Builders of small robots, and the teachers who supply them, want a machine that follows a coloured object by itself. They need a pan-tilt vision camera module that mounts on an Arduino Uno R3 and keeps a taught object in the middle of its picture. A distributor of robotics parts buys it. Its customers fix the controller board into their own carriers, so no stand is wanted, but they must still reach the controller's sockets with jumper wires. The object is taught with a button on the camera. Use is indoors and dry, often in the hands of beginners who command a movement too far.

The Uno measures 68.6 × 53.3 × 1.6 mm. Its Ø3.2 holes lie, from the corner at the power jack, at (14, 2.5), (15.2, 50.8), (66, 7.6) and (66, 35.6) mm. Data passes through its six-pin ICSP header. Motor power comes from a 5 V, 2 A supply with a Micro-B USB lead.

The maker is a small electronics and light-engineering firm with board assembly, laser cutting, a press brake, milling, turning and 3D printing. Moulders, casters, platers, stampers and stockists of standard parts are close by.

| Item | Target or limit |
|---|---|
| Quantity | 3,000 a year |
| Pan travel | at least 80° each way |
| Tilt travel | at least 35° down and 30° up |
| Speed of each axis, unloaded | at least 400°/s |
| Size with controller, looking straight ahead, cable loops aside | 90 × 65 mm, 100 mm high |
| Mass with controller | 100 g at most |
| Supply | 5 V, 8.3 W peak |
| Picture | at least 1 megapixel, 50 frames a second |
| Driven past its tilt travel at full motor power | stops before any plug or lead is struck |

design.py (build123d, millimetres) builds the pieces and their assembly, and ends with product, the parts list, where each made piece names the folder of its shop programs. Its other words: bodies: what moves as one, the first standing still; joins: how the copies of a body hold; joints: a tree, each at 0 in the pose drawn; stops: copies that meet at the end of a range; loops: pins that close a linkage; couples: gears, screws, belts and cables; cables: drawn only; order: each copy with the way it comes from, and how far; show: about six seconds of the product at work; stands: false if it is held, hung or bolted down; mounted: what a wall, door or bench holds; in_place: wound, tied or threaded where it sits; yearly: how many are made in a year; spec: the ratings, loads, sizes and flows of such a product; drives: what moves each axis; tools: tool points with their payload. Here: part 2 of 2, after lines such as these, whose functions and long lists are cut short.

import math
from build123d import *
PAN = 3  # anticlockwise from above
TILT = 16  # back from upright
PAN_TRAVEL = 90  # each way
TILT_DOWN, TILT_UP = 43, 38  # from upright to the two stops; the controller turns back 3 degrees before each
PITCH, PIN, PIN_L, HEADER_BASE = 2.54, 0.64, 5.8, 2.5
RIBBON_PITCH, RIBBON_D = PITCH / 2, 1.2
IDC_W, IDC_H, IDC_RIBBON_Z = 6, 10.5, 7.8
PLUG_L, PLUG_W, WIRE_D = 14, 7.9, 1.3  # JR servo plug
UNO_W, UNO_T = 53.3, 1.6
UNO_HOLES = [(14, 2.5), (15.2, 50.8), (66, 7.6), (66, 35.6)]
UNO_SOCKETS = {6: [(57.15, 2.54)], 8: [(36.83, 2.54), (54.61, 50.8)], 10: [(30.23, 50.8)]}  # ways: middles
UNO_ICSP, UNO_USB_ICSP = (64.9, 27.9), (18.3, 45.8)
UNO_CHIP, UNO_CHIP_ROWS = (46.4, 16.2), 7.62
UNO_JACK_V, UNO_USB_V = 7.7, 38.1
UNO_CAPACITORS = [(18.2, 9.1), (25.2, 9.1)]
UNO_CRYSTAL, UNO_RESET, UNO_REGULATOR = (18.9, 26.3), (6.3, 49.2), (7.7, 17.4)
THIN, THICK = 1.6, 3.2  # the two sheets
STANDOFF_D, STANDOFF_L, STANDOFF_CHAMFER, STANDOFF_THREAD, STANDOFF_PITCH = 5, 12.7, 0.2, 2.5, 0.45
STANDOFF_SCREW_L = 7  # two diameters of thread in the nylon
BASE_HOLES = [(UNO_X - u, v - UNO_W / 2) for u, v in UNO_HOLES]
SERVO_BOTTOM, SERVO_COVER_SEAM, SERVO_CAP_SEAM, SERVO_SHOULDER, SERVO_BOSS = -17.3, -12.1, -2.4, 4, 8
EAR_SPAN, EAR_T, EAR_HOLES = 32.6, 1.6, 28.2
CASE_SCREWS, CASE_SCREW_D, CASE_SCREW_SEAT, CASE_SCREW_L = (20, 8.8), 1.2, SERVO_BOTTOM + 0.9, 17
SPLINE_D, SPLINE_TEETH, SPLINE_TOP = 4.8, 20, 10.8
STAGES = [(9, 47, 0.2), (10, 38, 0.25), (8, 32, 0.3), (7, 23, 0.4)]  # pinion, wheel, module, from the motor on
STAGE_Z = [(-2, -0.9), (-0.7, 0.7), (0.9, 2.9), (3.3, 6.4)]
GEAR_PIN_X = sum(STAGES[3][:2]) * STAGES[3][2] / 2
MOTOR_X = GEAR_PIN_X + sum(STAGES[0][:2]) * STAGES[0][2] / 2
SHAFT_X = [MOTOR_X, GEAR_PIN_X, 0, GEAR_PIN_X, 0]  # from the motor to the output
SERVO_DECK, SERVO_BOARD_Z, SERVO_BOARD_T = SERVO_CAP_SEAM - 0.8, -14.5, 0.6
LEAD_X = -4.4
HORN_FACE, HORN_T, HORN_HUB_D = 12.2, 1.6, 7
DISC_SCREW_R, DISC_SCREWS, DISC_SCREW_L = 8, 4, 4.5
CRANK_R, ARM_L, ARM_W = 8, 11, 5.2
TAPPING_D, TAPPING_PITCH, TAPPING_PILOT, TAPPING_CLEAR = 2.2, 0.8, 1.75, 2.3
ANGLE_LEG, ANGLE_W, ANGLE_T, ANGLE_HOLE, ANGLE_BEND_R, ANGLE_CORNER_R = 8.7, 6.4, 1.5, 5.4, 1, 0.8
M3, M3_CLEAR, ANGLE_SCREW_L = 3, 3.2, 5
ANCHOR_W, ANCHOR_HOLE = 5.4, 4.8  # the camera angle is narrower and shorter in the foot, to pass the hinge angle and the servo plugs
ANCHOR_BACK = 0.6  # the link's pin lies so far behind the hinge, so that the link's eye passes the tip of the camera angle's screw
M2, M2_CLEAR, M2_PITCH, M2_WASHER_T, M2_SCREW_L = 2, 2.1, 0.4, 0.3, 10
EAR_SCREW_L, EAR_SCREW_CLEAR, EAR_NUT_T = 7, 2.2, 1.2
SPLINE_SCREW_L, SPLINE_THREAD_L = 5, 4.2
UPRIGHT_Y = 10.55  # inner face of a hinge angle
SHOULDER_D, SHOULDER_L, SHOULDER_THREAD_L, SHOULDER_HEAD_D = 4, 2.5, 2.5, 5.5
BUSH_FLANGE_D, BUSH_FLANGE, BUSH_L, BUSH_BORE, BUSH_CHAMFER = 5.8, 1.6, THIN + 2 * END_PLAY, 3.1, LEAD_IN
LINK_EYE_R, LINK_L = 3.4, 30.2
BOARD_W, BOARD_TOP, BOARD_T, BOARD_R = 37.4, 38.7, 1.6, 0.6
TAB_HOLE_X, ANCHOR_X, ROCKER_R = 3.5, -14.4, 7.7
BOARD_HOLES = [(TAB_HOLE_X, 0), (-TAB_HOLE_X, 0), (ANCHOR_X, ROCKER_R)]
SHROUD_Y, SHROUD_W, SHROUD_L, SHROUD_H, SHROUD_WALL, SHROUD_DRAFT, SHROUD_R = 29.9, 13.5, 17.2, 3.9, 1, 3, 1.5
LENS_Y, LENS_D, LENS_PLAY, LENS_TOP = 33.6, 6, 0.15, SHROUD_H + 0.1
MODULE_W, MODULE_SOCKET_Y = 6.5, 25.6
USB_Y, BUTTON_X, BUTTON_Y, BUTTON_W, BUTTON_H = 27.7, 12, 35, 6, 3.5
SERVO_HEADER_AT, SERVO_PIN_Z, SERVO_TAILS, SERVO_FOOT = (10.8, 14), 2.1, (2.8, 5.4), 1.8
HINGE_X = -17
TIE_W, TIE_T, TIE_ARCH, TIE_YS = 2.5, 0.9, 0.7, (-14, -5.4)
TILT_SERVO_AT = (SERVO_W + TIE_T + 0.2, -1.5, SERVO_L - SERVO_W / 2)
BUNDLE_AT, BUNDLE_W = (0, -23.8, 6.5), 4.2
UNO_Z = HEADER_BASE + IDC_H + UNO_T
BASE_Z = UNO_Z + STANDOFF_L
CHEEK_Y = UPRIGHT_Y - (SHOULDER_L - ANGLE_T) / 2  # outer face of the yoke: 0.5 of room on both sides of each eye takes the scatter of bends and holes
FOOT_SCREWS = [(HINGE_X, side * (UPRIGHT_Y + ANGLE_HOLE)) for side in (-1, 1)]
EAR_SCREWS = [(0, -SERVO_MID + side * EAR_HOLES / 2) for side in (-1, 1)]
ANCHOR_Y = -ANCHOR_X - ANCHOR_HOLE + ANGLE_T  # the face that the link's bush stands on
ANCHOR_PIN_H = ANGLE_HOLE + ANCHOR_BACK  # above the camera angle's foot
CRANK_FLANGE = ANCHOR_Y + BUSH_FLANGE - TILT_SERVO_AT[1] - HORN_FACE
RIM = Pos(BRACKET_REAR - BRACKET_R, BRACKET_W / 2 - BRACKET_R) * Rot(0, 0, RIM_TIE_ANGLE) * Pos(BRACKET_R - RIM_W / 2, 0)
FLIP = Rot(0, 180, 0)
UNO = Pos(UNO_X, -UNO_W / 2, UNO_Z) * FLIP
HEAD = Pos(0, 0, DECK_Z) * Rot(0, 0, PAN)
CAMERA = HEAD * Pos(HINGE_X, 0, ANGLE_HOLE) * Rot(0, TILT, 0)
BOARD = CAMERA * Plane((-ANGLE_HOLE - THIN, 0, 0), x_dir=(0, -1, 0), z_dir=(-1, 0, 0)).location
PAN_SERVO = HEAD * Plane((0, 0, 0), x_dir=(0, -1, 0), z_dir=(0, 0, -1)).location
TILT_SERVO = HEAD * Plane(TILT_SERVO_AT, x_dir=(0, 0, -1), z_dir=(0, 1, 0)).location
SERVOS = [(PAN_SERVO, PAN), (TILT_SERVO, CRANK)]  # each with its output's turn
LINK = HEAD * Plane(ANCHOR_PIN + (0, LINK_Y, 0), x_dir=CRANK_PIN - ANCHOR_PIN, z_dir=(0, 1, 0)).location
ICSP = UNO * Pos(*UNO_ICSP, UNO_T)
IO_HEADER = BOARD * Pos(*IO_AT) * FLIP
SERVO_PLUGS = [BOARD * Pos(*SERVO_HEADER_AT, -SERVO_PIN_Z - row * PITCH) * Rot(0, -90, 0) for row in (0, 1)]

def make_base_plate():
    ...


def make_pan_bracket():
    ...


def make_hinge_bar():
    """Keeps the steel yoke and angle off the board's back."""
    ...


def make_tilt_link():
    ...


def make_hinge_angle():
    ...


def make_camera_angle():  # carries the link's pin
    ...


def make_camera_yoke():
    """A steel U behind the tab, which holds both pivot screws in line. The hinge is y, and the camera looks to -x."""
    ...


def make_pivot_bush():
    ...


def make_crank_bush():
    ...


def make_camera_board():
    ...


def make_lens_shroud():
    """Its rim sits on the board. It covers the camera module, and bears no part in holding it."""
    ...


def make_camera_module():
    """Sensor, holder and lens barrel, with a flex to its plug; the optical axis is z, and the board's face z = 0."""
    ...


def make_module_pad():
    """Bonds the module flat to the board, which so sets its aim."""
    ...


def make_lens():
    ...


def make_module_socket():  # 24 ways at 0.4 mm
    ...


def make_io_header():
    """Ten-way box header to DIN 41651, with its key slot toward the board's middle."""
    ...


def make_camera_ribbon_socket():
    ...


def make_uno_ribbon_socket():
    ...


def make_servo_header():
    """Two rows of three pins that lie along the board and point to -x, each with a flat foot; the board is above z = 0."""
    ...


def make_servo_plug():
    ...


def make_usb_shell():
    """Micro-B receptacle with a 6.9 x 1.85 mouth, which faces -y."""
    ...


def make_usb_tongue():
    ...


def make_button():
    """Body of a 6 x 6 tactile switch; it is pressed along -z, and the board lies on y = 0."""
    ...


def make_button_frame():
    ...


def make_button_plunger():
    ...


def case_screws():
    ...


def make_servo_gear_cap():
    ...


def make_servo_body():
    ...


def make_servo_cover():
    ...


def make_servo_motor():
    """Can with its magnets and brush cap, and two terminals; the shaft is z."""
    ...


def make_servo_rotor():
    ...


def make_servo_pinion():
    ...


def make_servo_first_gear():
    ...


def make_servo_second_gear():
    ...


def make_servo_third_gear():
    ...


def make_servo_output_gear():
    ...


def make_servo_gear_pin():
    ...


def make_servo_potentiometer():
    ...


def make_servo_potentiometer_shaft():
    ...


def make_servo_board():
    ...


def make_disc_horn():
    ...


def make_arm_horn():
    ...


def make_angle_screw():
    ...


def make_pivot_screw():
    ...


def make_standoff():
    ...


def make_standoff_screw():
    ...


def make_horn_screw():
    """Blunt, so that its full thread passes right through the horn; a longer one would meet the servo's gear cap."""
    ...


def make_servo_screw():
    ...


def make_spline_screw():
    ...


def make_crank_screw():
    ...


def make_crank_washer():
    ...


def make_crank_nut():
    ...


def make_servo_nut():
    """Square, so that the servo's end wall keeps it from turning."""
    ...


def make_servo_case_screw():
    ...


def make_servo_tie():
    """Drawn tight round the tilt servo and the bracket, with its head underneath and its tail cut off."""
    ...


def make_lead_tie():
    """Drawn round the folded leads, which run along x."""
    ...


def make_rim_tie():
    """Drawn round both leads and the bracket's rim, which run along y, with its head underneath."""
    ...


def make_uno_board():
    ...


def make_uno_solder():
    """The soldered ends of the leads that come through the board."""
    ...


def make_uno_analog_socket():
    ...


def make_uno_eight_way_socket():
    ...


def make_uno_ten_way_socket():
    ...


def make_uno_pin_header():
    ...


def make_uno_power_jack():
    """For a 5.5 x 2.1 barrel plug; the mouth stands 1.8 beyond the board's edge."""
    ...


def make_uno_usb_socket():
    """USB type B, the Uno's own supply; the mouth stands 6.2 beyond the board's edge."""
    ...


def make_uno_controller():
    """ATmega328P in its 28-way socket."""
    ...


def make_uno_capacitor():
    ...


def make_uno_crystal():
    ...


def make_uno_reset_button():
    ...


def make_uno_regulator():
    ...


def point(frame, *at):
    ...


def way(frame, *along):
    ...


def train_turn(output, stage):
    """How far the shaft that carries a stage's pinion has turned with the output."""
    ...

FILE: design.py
def on_shaft(stage):
    """In both servos, the place of what turns with a stage's pinion; stage 4 is the output."""
    return [servo * Pos(SHAFT_X[stage], 0) * Rot(0, 0, train_turn(output, stage)) for servo, output in SERVOS]


if __name__ == "__main__":
    cases = [servo for servo, _ in SERVOS]
    pan_output, tilt_output = on_shaft(4)
    uno_top = UNO * Pos(0, 0, UNO_T)
    board_front = BOARD * Pos(0, 0, BOARD_T)
    hinge_sides = [CAMERA * Rot(-90 * side, 0, 0) for side in (-1, 1)]  # z outward along the hinge
    anchor = CAMERA * Pos(ANCHOR_BACK, ANCHOR_Y, ROCKER_R) * Rot(-90, 0, 0)
    crank_pin = tilt_output * Pos(CRANK_R, 0, HORN_FACE)
    usb = BOARD * Pos(BOARD_W / 2, USB_Y) * Rot(0, 0, 90) * FLIP
    button = BOARD * Pos(BUTTON_X, BUTTON_Y) * Rot(-90, 0, 0)

    standoff, standoff_screw, angle_screw = make_standoff(), make_standoff_screw(), make_angle_screw()
    horn_screw, spline_screw, servo_screw, case_screw = make_horn_screw(), make_spline_screw(), make_servo_screw(), make_servo_case_screw()
    hinge_angle, pivot_screw, servo_nut = make_hinge_angle(), make_pivot_screw(), make_servo_nut()
    gear_cap, servo_body, servo_cover, gear_pin = make_servo_gear_cap(), make_servo_body(), make_servo_cover(), make_servo_gear_pin()
    motor, rotor, pinion, servo_board = make_servo_motor(), make_servo_rotor(), make_servo_pinion(), make_servo_board()
    first_gear, second_gear, third_gear, output_gear = make_servo_first_gear(), make_servo_second_gear(), make_servo_third_gear(), make_servo_output_gear()
    potentiometer, potentiometer_shaft = make_servo_potentiometer(), make_servo_potentiometer_shaft()
    servo_tie, servo_plug = make_servo_tie(), make_servo_plug()
    eight_way_socket, pin_header, capacitor = make_uno_eight_way_socket(), make_uno_pin_header(), make_uno_capacitor()

    assembly = Compound(children=[
        Pos(0, 0, BASE_Z) * make_base_plate(),  # Base plate-1
        *[Pos(x, y, UNO_Z) * standoff for x, y in BASE_HOLES],  # Standoff
        *[Pos(x, y, BASE_Z + THIN) * standoff_screw for x, y in BASE_HOLES],  # Standoff screw
        *[uno_top * Pos(u, v) * standoff_screw for u, v in UNO_HOLES],  # Standoff screw
        UNO * make_uno_board(),  # Uno board-1
        UNO * make_uno_solder(),  # Uno solder-1
        uno_top * Pos(*UNO_SOCKETS[6][0]) * make_uno_analog_socket(),  # Uno analog socket-1
        *[uno_top * Pos(u, v) * eight_way_socket for u, v in UNO_SOCKETS[8]],  # Uno eight-way socket
        uno_top * Pos(*UNO_SOCKETS[10][0]) * make_uno_ten_way_socket(),  # Uno ten-way socket-1
        ICSP * pin_header,  # Uno pin header-1
        uno_top * Pos(*UNO_USB_ICSP) * Rot(0, 0, 90) * pin_header,  # Uno pin header-2
        uno_top * Pos(0, UNO_JACK_V) * make_uno_power_jack(),  # Uno power jack-1
        uno_top * Pos(0, UNO_USB_V) * make_uno_usb_socket(),  # Uno USB socket-1
        uno_top * Pos(*UNO_CHIP) * make_uno_controller(),  # Uno controller-1
        *[uno_top * Pos(u, v) * capacitor for u, v in UNO_CAPACITORS],  # Uno capacitor
        uno_top * Pos(*UNO_CRYSTAL) * make_uno_crystal(),  # Uno crystal-1
        uno_top * Pos(*UNO_RESET) * make_uno_reset_button(),  # Uno reset button-1
        uno_top * Pos(*UNO_REGULATOR) * make_uno_regulator(),  # Uno regulator-1
        ICSP * Pos(0, 0, HEADER_BASE) * make_uno_ribbon_socket(),  # Uno ribbon socket-1
        pan_output * make_disc_horn(),  # Disc horn-1
        *[pan_output * Pos(0, 0, HORN_FACE + THIN) * hole * horn_screw for hole in PolarLocations(DISC_SCREW_R, DISC_SCREWS).locations],  # Horn screw
        *[output * Pos(0, 0, HORN_FACE) * spline_screw for output in on_shaft(4)],  # Spline screw
        HEAD * make_pan_bracket(),  # Pan bracket-1
        *[case * gear_cap for case in cases],  # Servo gear cap
        *[case * servo_body for case in cases],  # Servo body
        *[case * servo_cover for case in cases],  # Servo cover
        *[case * Pos(x, y, CASE_SCREW_SEAT) * FLIP * case_screw for case in cases for x, y in case_screws()],  # Servo case screw
        *[case * Pos(MOTOR_X, 0) * motor for case in cases],  # Servo motor
        *[case * Pos(GEAR_PIN_X, 0) * gear_pin for case in cases],  # Servo gear pin
        *[case * potentiometer for case in cases],  # Servo potentiometer
        *[case * servo_board for case in cases],  # Servo control board
        *[shaft * rotor for shaft in on_shaft(0)],  # Servo rotor
        *[shaft * pinion for shaft in on_shaft(0)],  # Servo pinion
        *[shaft * first_gear for shaft in on_shaft(1)],  # Servo first gear
        *[shaft * second_gear for shaft in on_shaft(2)],  # Servo second gear
        *[shaft * third_gear for shaft in on_shaft(3)],  # Servo third gear
        *[shaft * output_gear for shaft in on_shaft(4)],  # Servo output gear
        *[shaft * potentiometer_shaft for shaft in on_shaft(4)],  # Servo wiper shaft
        *[HEAD * Pos(x, y, -THICK) * FLIP * servo_screw for x, y in EAR_SCREWS],  # Servo screw
        *[HEAD * Pos(x, y, EAR_T) * servo_nut for x, y in EAR_SCREWS],  # Servo nut
        *[HEAD * Pos(TILT_SERVO_AT[0], y) * servo_tie for y in TIE_YS],  # Servo tie
        HEAD * Pos(*BUNDLE_AT) * make_lead_tie(),  # Lead tie-1
        HEAD * RIM * make_rim_tie(),  # Rim tie-1
        *[HEAD * Pos(HINGE_X, side * UPRIGHT_Y) * Rot(0, 0, 90 * side) * hinge_angle for side in (-1, 1)],  # Hinge angle
        *[HEAD * Pos(x, y, -THICK) * FLIP * angle_screw for x, y in FOOT_SCREWS],  # Angle screw
        BOARD * make_camera_board(),  # Camera board-1
        board_front * Pos(0, SHROUD_Y) * make_lens_shroud(),  # Lens shroud-1
        board_front * Pos(0, LENS_Y) * make_module_pad(),  # Module pad-1
        board_front * Pos(0, LENS_Y) * make_camera_module(),  # Camera module-1
        board_front * Pos(0, LENS_Y, LENS_TOP - 0.6) * make_lens(),  # Lens-1
        board_front * Pos(0, MODULE_SOCKET_Y) * make_module_socket(),  # Module socket-1
        IO_HEADER * make_io_header(),  # IO header-1
        IO_HEADER * Pos(0, 0, HEADER_BASE) * make_camera_ribbon_socket(),  # Camera ribbon socket-1
        BOARD * Pos(*SERVO_HEADER_AT) * make_servo_header(),  # Servo header-1
        *[plug * servo_plug for plug in SERVO_PLUGS],  # Servo plug
        usb * make_usb_shell(),  # USB shell-1
        usb * make_usb_tongue(),  # USB tongue-1
        button * make_button(),  # Button-1
        button * make_button_frame(),  # Button frame-1
        button * Pos(0, BUTTON_W / 2 + 0.3, BUTTON_H) * make_button_plunger(),  # Button plunger-1
        BOARD * Pos(0, 0, -THIN) * make_hinge_bar(),  # Hinge bar-1
        CAMERA * make_camera_yoke(),  # Camera yoke-1
        BOARD * Pos(ANCHOR_X + ANCHOR_HOLE, ROCKER_R, -THIN) * FLIP * make_camera_angle(),  # Camera angle-1
        *[board_front * Pos(x, y) * angle_screw for x, y in BOARD_HOLES],  # Angle screw
        *[side * Pos(0, 0, CHEEK_Y + SHOULDER_L) * pivot_screw for side in hinge_sides],  # Pivot screw
        anchor * make_pivot_bush(),  # Pivot bush-1
        anchor * Pos(0, 0, BUSH_FLANGE + BUSH_L) * angle_screw,  # Angle screw-6
        tilt_output * make_arm_horn(),  # Arm horn-1
        crank_pin * make_crank_bush(),  # Crank bush-1
        crank_pin * Pos(0, 0, -HORN_T) * FLIP * make_crank_screw(),  # Crank screw-1
        crank_pin * Pos(0, 0, CRANK_FLANGE + BUSH_L) * make_crank_washer(),  # Crank washer-1
        crank_pin * Pos(0, 0, CRANK_FLANGE + BUSH_L + M2_WASHER_T) * make_crank_nut(),  # Crank nut-1
        LINK * make_tilt_link(),  # Tilt link-1
    ])


def flat_cable(stations, colours, d):
    """Cores side by side. A station is body, frame, the middle of the cable, its heading, the way across it, and the cores' pitch."""
    cores = []
    for k, colour in enumerate(colours):
        through = []
        for body, frame, middle, heading, across, pitch in stations:
            ahead = Vector(heading).normalized()
            side = (Vector(across) - ahead * Vector(across).dot(ahead)).normalized()
            through.append([body, point(frame, *(Vector(middle) + side * pitch * (k - (len(colours) - 1) / 2))), way(frame, *ahead)])
        cores.append({"d": d, "finish": colour, "through": through})
    return cores


def servo_lead(servo, run, plug):
    """From a servo's control board, along its run on the head, to its plug on the camera."""
    return flat_cable([("head", servo, (LEAD_X, 0, SERVO_BOARD_Z), (0, 0, -1), (0, -1, 0), WIRE_D),
                       *[("head", HEAD, *station, WIRE_D) for station in run],
                       ("camera", plug, (0, 0, PLUG_L + 9), (0, 0, -1), (0, 1, 0), WIRE_D),
                       ("camera", plug, (0, 0, PLUG_L), (0, 0, -1), (0, 1, 0), PITCH),
                       ("camera", plug, (0, 0, PLUG_L - 2), (0, 0, -1), (0, 1, 0), PITCH)],
                      ["#7a4034 plastic", "#d8321e plastic", "#f5cf1b plastic"], WIRE_D)


def in_tie(layer, heading):
    return Vector(BUNDLE_AT) + (0, 0, layer * WIRE_D), (heading, 0, 0), (0, -1, 0)


def in_rim_tie(side):
    return point(RIM, side * WIRE_D / 2, 0, 1.5 * WIRE_D), way(RIM, 0, 1, 0), (0, 0, 1)


# Cable runs on the head: middle, heading and the way across
PAN_LEAD = [((0, 4.5, 16.8), (-0.05, 0.05, 1), (1, 0, 0)),
            ((-3.6, 5.8, 19.2), (-1, -0.1, -0.1), (0, 1, 0.5)),
            ((-7.7, 1, 15.9), (-0.1, -1, -0.15), (-0.3, 0, -1)),
            ((-7.4, -13.5, 14), (0, -1, -0.2), (-0.3, 0, -1)),
            ((-5.6, -21.2, 10.3), (0.6, -0.65, -0.6), (-0.6, -0.7, -0.3)),
            in_tie(1, 1),
            ((12, -22.8, 5.2), (1, 0.25, 0), (0, -0.7, 0.7)),
            ((21.2, -17.6, 6.1), (0.5, 1, 0.2), (0.2, -0.1, 1)),
            ((23, -2, 6.2), (0.08, 1, -0.12), (0, 0, 1)),
            ((23.3, 9, 2.6), (-0.05, 1, -0.2), (0, 0, 1)),
            in_rim_tie(1),
            ((14.4, 25.4, 4.6), (-0.7, 0.7, 0.35), (0, 0, 1)),
            ((-1, 32, 13.5), (-1, -0.1, 0.5), (0, 0, 1))]  # slack for the tilt
TILT_LEAD = [((12.9, -18.1, 21.6), (0, -1, 0), (1, 0, 0)),
             ((13.8, -20.7, 17), (0.1, 0.05, -1), (1, 0, 0)),
             ((13, -20, 7.4), (-0.2, 0, -1), (1, -0.2, 0)),
             ((7.4, -21.3, 4.6), (-1, -0.4, 0.25), (0, -1, -0.3)),
             in_tie(0, -1),
             ((-7.8, -22.4, 9.2), (-1, 0, 0), (0, -1, 0.3)),
             ((-10.6, -22.4, 6.6), (0, 0, -1), (0.3, -1, 0.3)),
             ((-7, -22.4, 3.7), (1, 0, 0), (0, -1, 0.7)),
             in_tie(-1, 1),
             ((12, -22.6, 2.1), (1, 0.2, 0), (0, -0.7, 0.7)),
             ((20.8, -17.4, 2.1), (0.5, 1, 0), (0.2, -0.1, 1)),
             ((21.6, 6, 2.1), (0, 1, 0), (0, 0, 1)),
             in_rim_tie(-1),
             ((13.4, 24.2, 2.2), (-0.75, 0.65, 0.05), (0, 0, 1)),
             ((-3, 33, 8.8), (-1, -0.1, 0.5), (0, 0, 1))]  # slack for the tilt
RIBBON_Z = HEADER_BASE + IDC_RIBBON_Z
RIBBON = [("base", ICSP, (0, 0, RIBBON_Z), (1, 0, 0), (0, 1, 0)),
          ("base", ICSP, (IDC_W / 2, 0, RIBBON_Z), (1, 0, 0), (0, 1, 0)),
          ("base", Location(), (-33.8, 1.3, 8.8), (0, 0, 1), (0, 1, 0)),
          ("base", Location(), (-24, 1.3, 17.5), (1, 0, 0.35), (0, 1, 0)),
          ("base", Location(), (-2, 6, 21), (1, 0.55, 0.05), (0, 0, 1)),  # half a twist brings pin 1 to pin 1
          ("base", Location(), (12, 25, 21.5), (0.4, 1, 0), (1, -0.4, 0)),
          ("base", Location(), (31, 53, 26), (0.6, 1, 0.5), (1, -0.6, 0)),  # slack for pan and tilt
          ("base", Location(), (35, 57, 38), (-0.3, -0.45, 1), (1, -0.6, 0)),
          ("head", HEAD, (17.5, 31, 13), (-0.65, -0.55, 0.55), (1, -0.2, 0.6)),
          ("camera", IO_HEADER, (IDC_W / 2 + 1, PITCH, RIBBON_Z), (-1, 0, 0), (0, 1, 0)),
          ("camera", IO_HEADER, (0, PITCH, RIBBON_Z), (-1, 0, 0), (0, 1, 0))]

SERVO = "micro servo 9 g, 4.8 V, 0.16 N m, with DC motor, 261:1 spur gears and potentiometer"
ARDUINO = "Arduino Uno R3 microcontroller board 5 V"
USB = "USB Micro-B receptacle 5 V 1.8 A"
BUTTON = "tactile switch 6 x 6, right-angle, 12 V 50 mA"
MODULE = "camera module 1296 x 976, 60 frames a second, 2.8 V, on a flex with a 24-way plug"
PATCH = " with a locking patch"
BLACK, SERVO_BLACK = "#121214 plastic", "#18181b plastic"
SERVO_PARTS = {"Servo gear cap": (SERVO_BLACK, "ABS", 0.9), "Servo body": (SERVO_BLACK, "ABS", 0.7), "Servo cover": (SERVO_BLACK, "ABS", 0.5),
               "Servo case screw": ("zinc steel", "steel", 0.15), "Servo motor": ("zinc steel", "steel", 2.7), "Servo gear pin": ("steel", "steel", 0.1),
               "Servo potentiometer": ("#4c9a58 plastic", "PA6", 0.6), "Servo control board": ("#1c6b38 plastic", "FR4", 0.6),
               "Servo rotor": ("copper", "steel", 1.3), "Servo pinion": ("brass", "brass", 0.02), "Servo first gear": ("white plastic", "acetal (POM)", 0.1),
               "Servo second gear": ("aluminium", "aluminium 7075", 0.3), "Servo third gear": ("steel", "steel", 1.2),
               "Servo output gear": ("aluminium", "aluminium 7075", 0.7), "Servo wiper shaft": ("brass", "brass", 0.15)}
UNO_PARTS = {"Uno board": ("#1f6f93 paint", "FR4", 11.5), "Uno solder": ("tin", "tin", 0.9), "Uno analog socket": (BLACK, "PA6", 0.45),
             "Uno eight-way socket": (BLACK, "PA6", 0.6), "Uno ten-way socket": (BLACK, "PA6", 0.75), "Uno pin header": (BLACK, "PA6", 0.3),
             "Uno power jack": (BLACK, "PA6", 1.3), "Uno USB socket": ("nickel", "steel", 3.2), "Uno controller": (BLACK, "PA6", 3.2),
             "Uno capacitor": ("aluminium", "aluminium", 0.3), "Uno crystal": ("nickel", "steel", 0.5), "Uno reset button": ("nickel", "steel", 0.2),
             "Uno regulator": (BLACK, "PA6", 0.1)}
TRAIN = [("rotor", ["Servo rotor", "Servo pinion"]), ("first gear", ["Servo first gear"]), ("second gear", ["Servo second gear"]), ("third gear", ["Servo third gear"])]
OUTPUT_PARTS = ["Servo output gear", "Servo wiper shaft"]
SERVO_AXES = [("pan", 1, PAN_SERVO), ("tilt", 2, TILT_SERVO)]


def copies(piece, *numbers):
    return [f"{piece}-{n}" for n in numbers]


def servo_copies(n, parts=SERVO_PARTS):
    return [copy for piece in parts for copy in (copies(piece, *range(4 * n - 3, 4 * n + 1)) if piece == "Servo case screw" else copies(piece, n))]


def bought(name, finish, material, grams):
    return {"bought": name, "finish": finish, "material": material, "grams": grams}


def thread(d, pitch, start, end, male=False):
    return {"male": male, "d": d, "pitch": pitch, "from": start, "to": end}


def foot_thread(x):
    return thread(M3, 0.5, [x, 0, 0], [x, 0, ANGLE_T])


def machine_screw(d, pitch, length, grams, locking=""):
    return {**bought(f"pan head screw JIS B1111 M{d}x{length}{locking}", "zinc steel", "steel", grams), "threads": [thread(d, pitch, [0, 0, 0], [0, 0, -length], male=True)]}


CASE_PARTS = [piece for piece in SERVO_PARTS if piece not in OUTPUT_PARTS + [p for _, parts in TRAIN for p in parts]]
UNO_COPIES = [copy for piece in UNO_PARTS for copy in copies(piece, *((1, 2) if piece in ("Uno eight-way socket", "Uno pin header", "Uno capacitor") else (1,)))]
SOLDERED = ["Module socket-1", "IO header-1", "Servo header-1", "USB shell-1", "Button frame-1"]
UP, DOWN = [0, 0, 1], [0, 0, -1]
FRONT, BACK, FAR, NEAR = way(CAMERA, -1, 0, 0), way(CAMERA, 1, 0, 0), way(HEAD, 0, 1, 0), way(HEAD, 0, -1, 0)

product = {
    "name": "Pan-tilt vision camera robot",
    "yearly": 3000,
    "pieces": {
        "Base plate": {"folder": "base_plate", "material": "acetal (POM)", "finish": "#232428 plastic"},
        "Pan bracket": {"folder": "pan_bracket", "material": "acetal (POM)", "finish": "#2b2d36 plastic"},
        "Hinge bar": {"folder": "hinge_bar", "material": "acetal (POM)", "finish": "#232428 plastic"},
        "Tilt link": {"folder": "tilt_link", "material": "acetal (POM)", "finish": "#232428 plastic"},
        "Hinge angle": {"folder": "hinge_angle", "material": "steel DC01", "finish": "zinc steel", "threads": [foot_thread(ANGLE_HOLE)]},
        "Camera angle": {"folder": "camera_angle", "material": "steel DC01", "finish": "zinc steel",
                         "threads": [foot_thread(ANCHOR_HOLE), thread(M3, 0.5, [0, 0, ANCHOR_PIN_H], [ANGLE_T, 0, ANCHOR_PIN_H])]},
        "Camera yoke": {"folder": "camera_yoke", "material": "steel DC01", "finish": "zinc steel",
                        "threads": [*[thread(M3, 0.5, [-ANGLE_HOLE, side * TAB_HOLE_X, 0], [ANGLE_T - ANGLE_HOLE, side * TAB_HOLE_X, 0]) for side in (-1, 1)],
                                    *[thread(M3, 0.5, [0, side * CHEEK_Y, 0], [0, side * (CHEEK_Y - ANGLE_T), 0]) for side in (-1, 1)]]},
        "Pivot bush": {"folder": "pivot_bush", "material": "brass C360", "finish": "brass"},
        "Crank bush": {"folder": "crank_bush", "material": "brass C360", "finish": "brass"},
        "Standoff": {**bought("round nylon standoff 5 x 12.7, tapped M2.5 through", "white plastic", "PA6", 0.25),
                     "threads": [thread(STANDOFF_THREAD, STANDOFF_PITCH, [0, 0, 0], [0, 0, STANDOFF_L])]},
        "Camera board": {"folder": "camera_board", "material": "FR4", "finish": "#1c1d21 plastic"},
        "Lens shroud": {"folder": "lens_shroud", "material": "ABS", "finish": "white plastic"},
        "Camera module": bought(MODULE, "#26282c plastic", "PC", 0.3),
        "Lens": bought(MODULE, "clear", "glass", 0.001),
        "Module pad": bought("double-sided adhesive film 6 x 6 x 0.1", BLACK, "PET", 0.005),
        "Module socket": bought("board-to-board socket, 24 ways, 0.4 mm, 0.3 A", BLACK, "PA6", 0.05),
        "IO header": bought("box header 2 x 5, 2.54 mm, surface mount, 3 A", BLACK, "PA6", 1.1),
        "Servo header": bought("pin header 2 x 3, 2.54 mm, right-angle, surface mount, 3 A", BLACK, "PA6", 0.4),
        "USB shell": bought(USB, "nickel", "steel", 0.2),
        "USB tongue": bought(USB, BLACK, "PA6", 0.05),
        "Button": bought(BUTTON, BLACK, "PA6", 0.2),
        "Button frame": bought(BUTTON, "tin", "steel", 0.15),
        "Button plunger": bought(BUTTON, "white plastic", "PA6", 0.02),
        "Camera ribbon socket": bought("IDC ribbon socket 2 x 5, keyed, 1 A a contact", BLACK, "PBT-GF30", 1),
        "Uno ribbon socket": bought("IDC ribbon socket 2 x 3, 1 A a contact", BLACK, "PBT-GF30", 0.7),
        "Servo plug": bought("JR lead plug, 3 ways, keyed, 3 A", BLACK, "PA6", 0.35),  # the bare header doesn't use its key; 5 V is the middle pin
        **{piece: bought(SERVO, *facts) for piece, facts in SERVO_PARTS.items() if piece != "Servo output gear"},
        "Servo output gear": {**bought(SERVO, *SERVO_PARTS["Servo output gear"]), "threads": [thread(M2, M2_PITCH, [0, 0, SPLINE_TOP], [0, 0, SPLINE_TOP - SPLINE_THREAD_L])]},
        **{piece: bought(ARDUINO, *facts) for piece, facts in UNO_PARTS.items()},
        "Disc horn": bought("disc horn 21 mm, 20-tooth spline", "#41454c plastic", "PA6", 0.85),
        "Arm horn": bought("arm horn 11 mm, 20-tooth spline", "#41454c plastic", "PA6", 0.22),
        "Servo tie": bought("cable tie 2.5 x 150", BLACK, "PA6", 0.25),  # 76 mm of it go round servo and bracket
        "Lead tie": bought("cable tie 2.5 x 60", BLACK, "PA6", 0.15),
        "Rim tie": bought("cable tie 2.5 x 60", BLACK, "PA6", 0.15),
        "Pivot screw": {**bought(f"pan head shoulder screw M3x{SHOULDER_THREAD_L}, shoulder {SHOULDER_D} x {SHOULDER_L}, hardened,{PATCH}", "zinc steel", "steel", 0.7),
                        "threads": [thread(M3, 0.5, [0, 0, -SHOULDER_L], [0, 0, -SHOULDER_L - SHOULDER_THREAD_L], male=True)]},
        "Angle screw": machine_screw(M3, 0.5, ANGLE_SCREW_L, 0.5, PATCH),
        "Standoff screw": machine_screw(STANDOFF_THREAD, STANDOFF_PITCH, STANDOFF_SCREW_L, 0.38),
        "Spline screw": machine_screw(M2, M2_PITCH, SPLINE_SCREW_L, 0.18, PATCH),
        "Crank screw": {"bought": f"ISO7045 M2x{M2_SCREW_L}", "finish": "zinc steel"},
        "Crank washer": {"bought": "ISO7089 M2", "finish": "zinc steel"},
        "Crank nut": {"bought": "ISO10511 M2", "finish": "zinc steel"},
        "Horn screw": {**bought(f"blunt thread-forming pan screw for plastics {TAPPING_D}x{DISC_SCREW_L}", "zinc steel", "steel", 0.22),
                       "threads": [thread(TAPPING_D, -TAPPING_PITCH, [0, 0, 0], [0, 0, -DISC_SCREW_L], male=True)]},
        "Servo screw": machine_screw(M2, M2_PITCH, EAR_SCREW_L, 0.22, PATCH),
        "Servo nut": {**bought("square nut DIN 562 M2", "blackened steel", "steel", 0.12), "threads": [thread(M2, M2_PITCH, [0, 0, 0], [0, 0, EAR_NUT_T])]},
    },
    "bodies": {
        "base": ["Base plate-1"],
        "head": ["Pan bracket-1", *servo_copies(1, CASE_PARTS), *servo_copies(2, CASE_PARTS), *copies("Servo screw", 1, 2), *copies("Servo nut", 1, 2),
                 *copies("Servo tie", 1, 2), "Lead tie-1", "Rim tie-1", *copies("Hinge angle", 1, 2), *copies("Angle screw", 1, 2)],
        "camera": ["Camera board-1", "Lens shroud-1", "Module pad-1", "Camera module-1", "Lens-1", *SOLDERED, "USB tongue-1", "Button-1", "Button plunger-1",
                   "Camera ribbon socket-1", *copies("Servo plug", 1, 2), "Hinge bar-1", "Camera yoke-1", "Camera angle-1", "Pivot bush-1",
                   *copies("Pivot screw", 1, 2), *copies("Angle screw", 3, 4, 5, 6)],
        "crank": [*servo_copies(2, OUTPUT_PARTS), "Arm horn-1", "Spline screw-2", "Crank bush-1", "Crank screw-1", "Crank washer-1", "Crank nut-1"],
        "link": ["Tilt link-1"],
        **{f"{axis} {name}": servo_copies(n, parts) for axis, n, _ in SERVO_AXES for name, parts in TRAIN},
    },
    "joins": [*[[part, "Camera board-1", "solder"] for part in SOLDERED],
              ["Lens shroud-1", "Camera board-1", "snap"],
              ["Module pad-1", "Camera board-1", "glue"], ["Camera module-1", "Module pad-1", "glue"],
              # The next four kinds are plugs that sprung contacts hold
              ["Camera module-1", "Module socket-1", "press"],
              ["Camera ribbon socket-1", "IO header-1", "press"],
              ["Uno ribbon socket-1", "Uno pin header-1", "press"],
              *[[plug, "Servo header-1", "press"] for plug in copies("Servo plug", 1, 2)],
              *[[part, "Uno board-1", "solder"] for part in UNO_COPIES[1:]],
              ["Servo tie-1", "Servo cover-2", "tie"], ["Servo tie-2", "Servo body-2", "tie"],
              *[[tie, "Pan bracket-1", "tie"] for tie in [*copies("Servo tie", 1, 2), "Rim tie-1"]]],
    "joints": [
        {"name": "pan", "type": "hinge", "on": "base", "moves": "head", "at": point(HEAD, 0, 0, -SERVO_BOSS), "axis": UP, "range": [-PAN_TRAVEL - PAN, PAN_TRAVEL - PAN]},
        {"name": "tilt", "type": "hinge", "on": "head", "moves": "camera", "at": point(CAMERA, 0, 0, 0), "axis": FAR, "range": [-TILT_DOWN - TILT, TILT_UP - TILT]},
        {"name": "crank", "type": "hinge", "on": "head", "moves": "crank", "at": point(TILT_SERVO, 0, 0, SERVO_BOSS), "axis": FAR},
        {"name": "link", "type": "hinge", "on": "crank", "moves": "link", "at": point(LINK, LINK_L, 0, THIN / 2), "axis": FAR},
        *[{"name": f"{axis} {name}", "type": "hinge", "on": "head", "moves": f"{axis} {name}", "at": point(servo, SHAFT_X[stage], 0, STAGE_Z[stage][0]), "axis": way(servo, 0, 0, 1)}
          for axis, _, servo in SERVO_AXES for stage, (name, _) in enumerate(TRAIN)],
    ],
    # Both stops take the servo's stall, about 30 N, before the plugs reach the pan servo's lead or the link its dead point
    "stops": [{"joint": "tilt", "at": TILT_UP - TILT, "between": ["Camera yoke-1", "Pan bracket-1"]},
              {"joint": "tilt", "at": -TILT_DOWN - TILT, "between": ["Pivot screw-2", "Tilt link-1"]}],
    "loops": [{"between": ["link", "camera"], "at": point(LINK, 0, 0, THIN / 2), "axis": FAR}],
    "couples": [{"follows": f"{axis} {TRAIN[stage][0]}", "drive": f"{axis} {TRAIN[stage + 1][0]}" if stage < 3 else {"pan": "pan", "tilt": "crank"}[axis],
                 "ratio": -STAGES[stage][1] / STAGES[stage][0],
                 "between": [f"{TRAIN[stage][1][-1]}-{n}", f"{TRAIN[stage + 1][1][0] if stage < 3 else OUTPUT_PARTS[0]}-{n}"]}
                for axis, n, _ in SERVO_AXES for stage in (3, 2, 1, 0)],

    # Peak is the stall torque, for the tilt at the linkage's worst ratio of 0.87; rated is taken as a third of it.
    # The camera is not a handle: the head stands on the pan servo's output alone, whose plain bearings bear about 2 N at the lens,
    # so the head is steadied by hand to press the button or to plug in the USB lead.
    "drives": [{"joint": "pan", "by": ["Servo motor-1", "Servo rotor-1"], "rated": 0.05, "peak": 0.16, "speed": 500},
               {"joint": "tilt", "by": ["Servo motor-2", "Servo rotor-2"], "rated": 0.045, "peak": 0.14, "speed": 480}],
    "tools": [{"on": "Camera module-1", "at": point(BOARD, 0, LENS_Y, BOARD_T + LENS_TOP), "payload_kg": 0.01}],  # an allowance: the camera is all that it carries
    # Rails, all on the camera board:
    #   Servo 5 V: only from the camera's own USB socket (a 5 V 2 A supply; socket 1.8 A), through a 1.5 A resettable fuse, with 220 uF.
    #      It feeds both servos (0.25 A each at rated torque, 0.7 A stalled) and the logic: 0.75 A in work, 1.65 A at the peak.
    #   Logic 5 V, 0.25 A: through a diode each from the servo rail, from the Uno by the ribbon (0.5 A fuse; contacts 1 A), or from the
    #      6 to 10 V pads (0.5 A fuse) by a linear regulator, which loses 1.2 W at 10 V. The last two run the camera with its servos at rest,
    #      and no source feeds back into another. It feeds the two lamps (25 mA each) and the three regulators below.
    #   3.3 V, 0.6 A: controller, flash and signal lamp. 2.8 V and 1.8 V, 0.3 A each: the image sensor.
    # Pan motor and tilt motor: each on the bridge of its servo's control board, which gets 5 V, ground and 50 Hz pulses by a three-core
    #   lead of 26 AWG from the servo header. Position: a 5 kilohm potentiometer on each output shaft, soldered to that control board.
    # Image sensor: 8-bit bus and I2C to the controller by its flex; clock and reset are divided down to 2.8 V. Teach button: an input of the controller.
    # Uno: SPI, 5 V and ground by the six-way ribbon, from its ICSP header to the IO header; the core of its RESET ends on an open pin.
    #   It has its own supply, by its USB socket or its jack.
    # The product has no brakes, fans or stop button: the servos go slack when their pulses cease.
    "cables": [*servo_lead(PAN_SERVO, PAN_LEAD, SERVO_PLUGS[1]), *servo_lead(TILT_SERVO, TILT_LEAD, SERVO_PLUGS[0]),
               *flat_cable([(*station, RIBBON_PITCH) for station in RIBBON], ["#dcdcdf plastic"] * 6, RIBBON_D)],
    # The five connectors are soldered with the board's other parts, and each servo and the Uno come whole. Horns go on with the servos centred;
    # what the spline's 18 degree steps leave is trimmed in the controller, whose tilt limits are set from the two stops at the final test
    "order": [
        {"put": ["Base plate-1"]},
        {"put": ["Disc horn-1"], "from": UP, "travel": 10},
        {"put": copies("Horn screw", 1, 2, 3, 4), "from": DOWN, "travel": 10},
        {"put": copies("Standoff", 1, 2, 3, 4), "from": DOWN, "travel": 10},
        {"put": copies("Standoff screw", 1, 2, 3, 4), "from": UP, "travel": 10},
        {"group": "camera", "steps": [
            {"put": ["Camera board-1"]},
            {"put": ["Module socket-1"], "from": FRONT, "travel": 10},
            {"put": ["IO header-1", "Servo header-1"], "from": BACK, "travel": 10},
            {"put": ["USB shell-1", "USB tongue-1"], "from": BACK, "travel": 15},
            {"put": ["Button-1", "Button frame-1", "Button plunger-1"], "from": BACK, "travel": 15},
            {"put": ["Module pad-1"], "from": FRONT, "travel": 10},
            {"put": ["Camera module-1", "Lens-1"], "from": FRONT, "travel": 10},
            {"put": ["Lens shroud-1"], "from": FRONT, "travel": 12},
            {"put": ["Hinge bar-1"], "from": BACK, "travel": 15},
            {"put": ["Camera yoke-1"], "from": BACK, "travel": 15},
            {"put": copies("Angle screw", 3, 4), "from": FRONT, "travel": 12}]},
        {"group": "linkage", "steps": [  # each bush is stacked on its screw and clamped here, so that none goes loose into the head
            {"put": ["Arm horn-1"]},
            {"put": ["Crank screw-1"], "from": NEAR, "travel": 12},
            *[{"put": [copy], "from": FAR, "travel": 10} for copy in ("Crank bush-1", "Tilt link-1", "Crank washer-1", "Crank nut-1")],
            {"put": ["Pivot bush-1"], "from": NEAR, "travel": 10},
            {"put": ["Camera angle-1"], "from": NEAR, "travel": 10},
            {"put": ["Angle screw-6"], "from": FAR, "travel": 12}]},
        {"group": "head", "steps": [
            {"put": ["Pan bracket-1"]},
            {"put": copies("Hinge angle", 1, 2), "from": UP, "travel": 10},
            {"put": copies("Angle screw", 1, 2), "from": DOWN, "travel": 10},
            {"put": servo_copies(1), "from": UP, "travel": 25},
            {"put": copies("Servo screw", 1, 2), "from": DOWN, "travel": 15},
            {"put": copies("Servo nut", 1, 2), "from": UP, "travel": 25},
            {"put": servo_copies(2), "from": UP, "travel": 30},
            {"put": copies("Servo tie", 1, 2), "in_place": "tied"},
            {"put": ["@camera"], "from": FRONT, "travel": 30},
            {"put": ["Pivot screw-1"], "from": NEAR, "travel": 15},
            {"put": ["Pivot screw-2"], "from": FAR, "travel": 15},
            {"put": ["@linkage"], "from": FAR, "travel": 15},
            {"put": ["Angle screw-5"], "from": FRONT, "travel": 12},
            {"put": ["Spline screw-2"], "from": FAR, "travel": 15},
            *[{"put": [plug], "path": [[PIN_L * v for v in FAR], [7 * v for v in BACK], [2 * v for v in NEAR], [30 * v for v in way(CAMERA, 0, 0, 1)]]}
              for plug in copies("Servo plug", 1, 2)],
            {"put": ["Lead tie-1", "Rim tie-1"], "in_place": "tied"},
            {"put": ["Camera ribbon socket-1"], "from": BACK, "travel": 10}]},
        {"put": ["@head"], "from": UP, "travel": 20},
        {"put": ["Spline screw-1"], "from": DOWN, "travel": 20},
        {"put": UNO_COPIES, "from": DOWN, "travel": 15},
        {"put": copies("Standoff screw", 5, 6, 7, 8), "from": DOWN, "travel": 20},
        {"put": ["Uno ribbon socket-1"], "from": DOWN, "travel": 12},
    ],
    "show": [{"move": {"pan": 55, "tilt": -20}, "seconds": 1.2}, {"move": {"pan": 10, "tilt": -45}, "seconds": 1},
             {"move": {"pan": -60, "tilt": -10}, "seconds": 1.4}, {"move": {"pan": -25, "tilt": 15}, "seconds": 1}, {"move": {"pan": 0, "tilt": 0}, "seconds": 1.2}],
    "stands": False,  # with the Uno upside down it has no feet
    "mounted": ["Uno board-1"],  # a hand or the user's own carrier holds it there, and no fixing comes with it
    "spec": {"grams": 80, "volts": 5, "watts": 8.3},
}
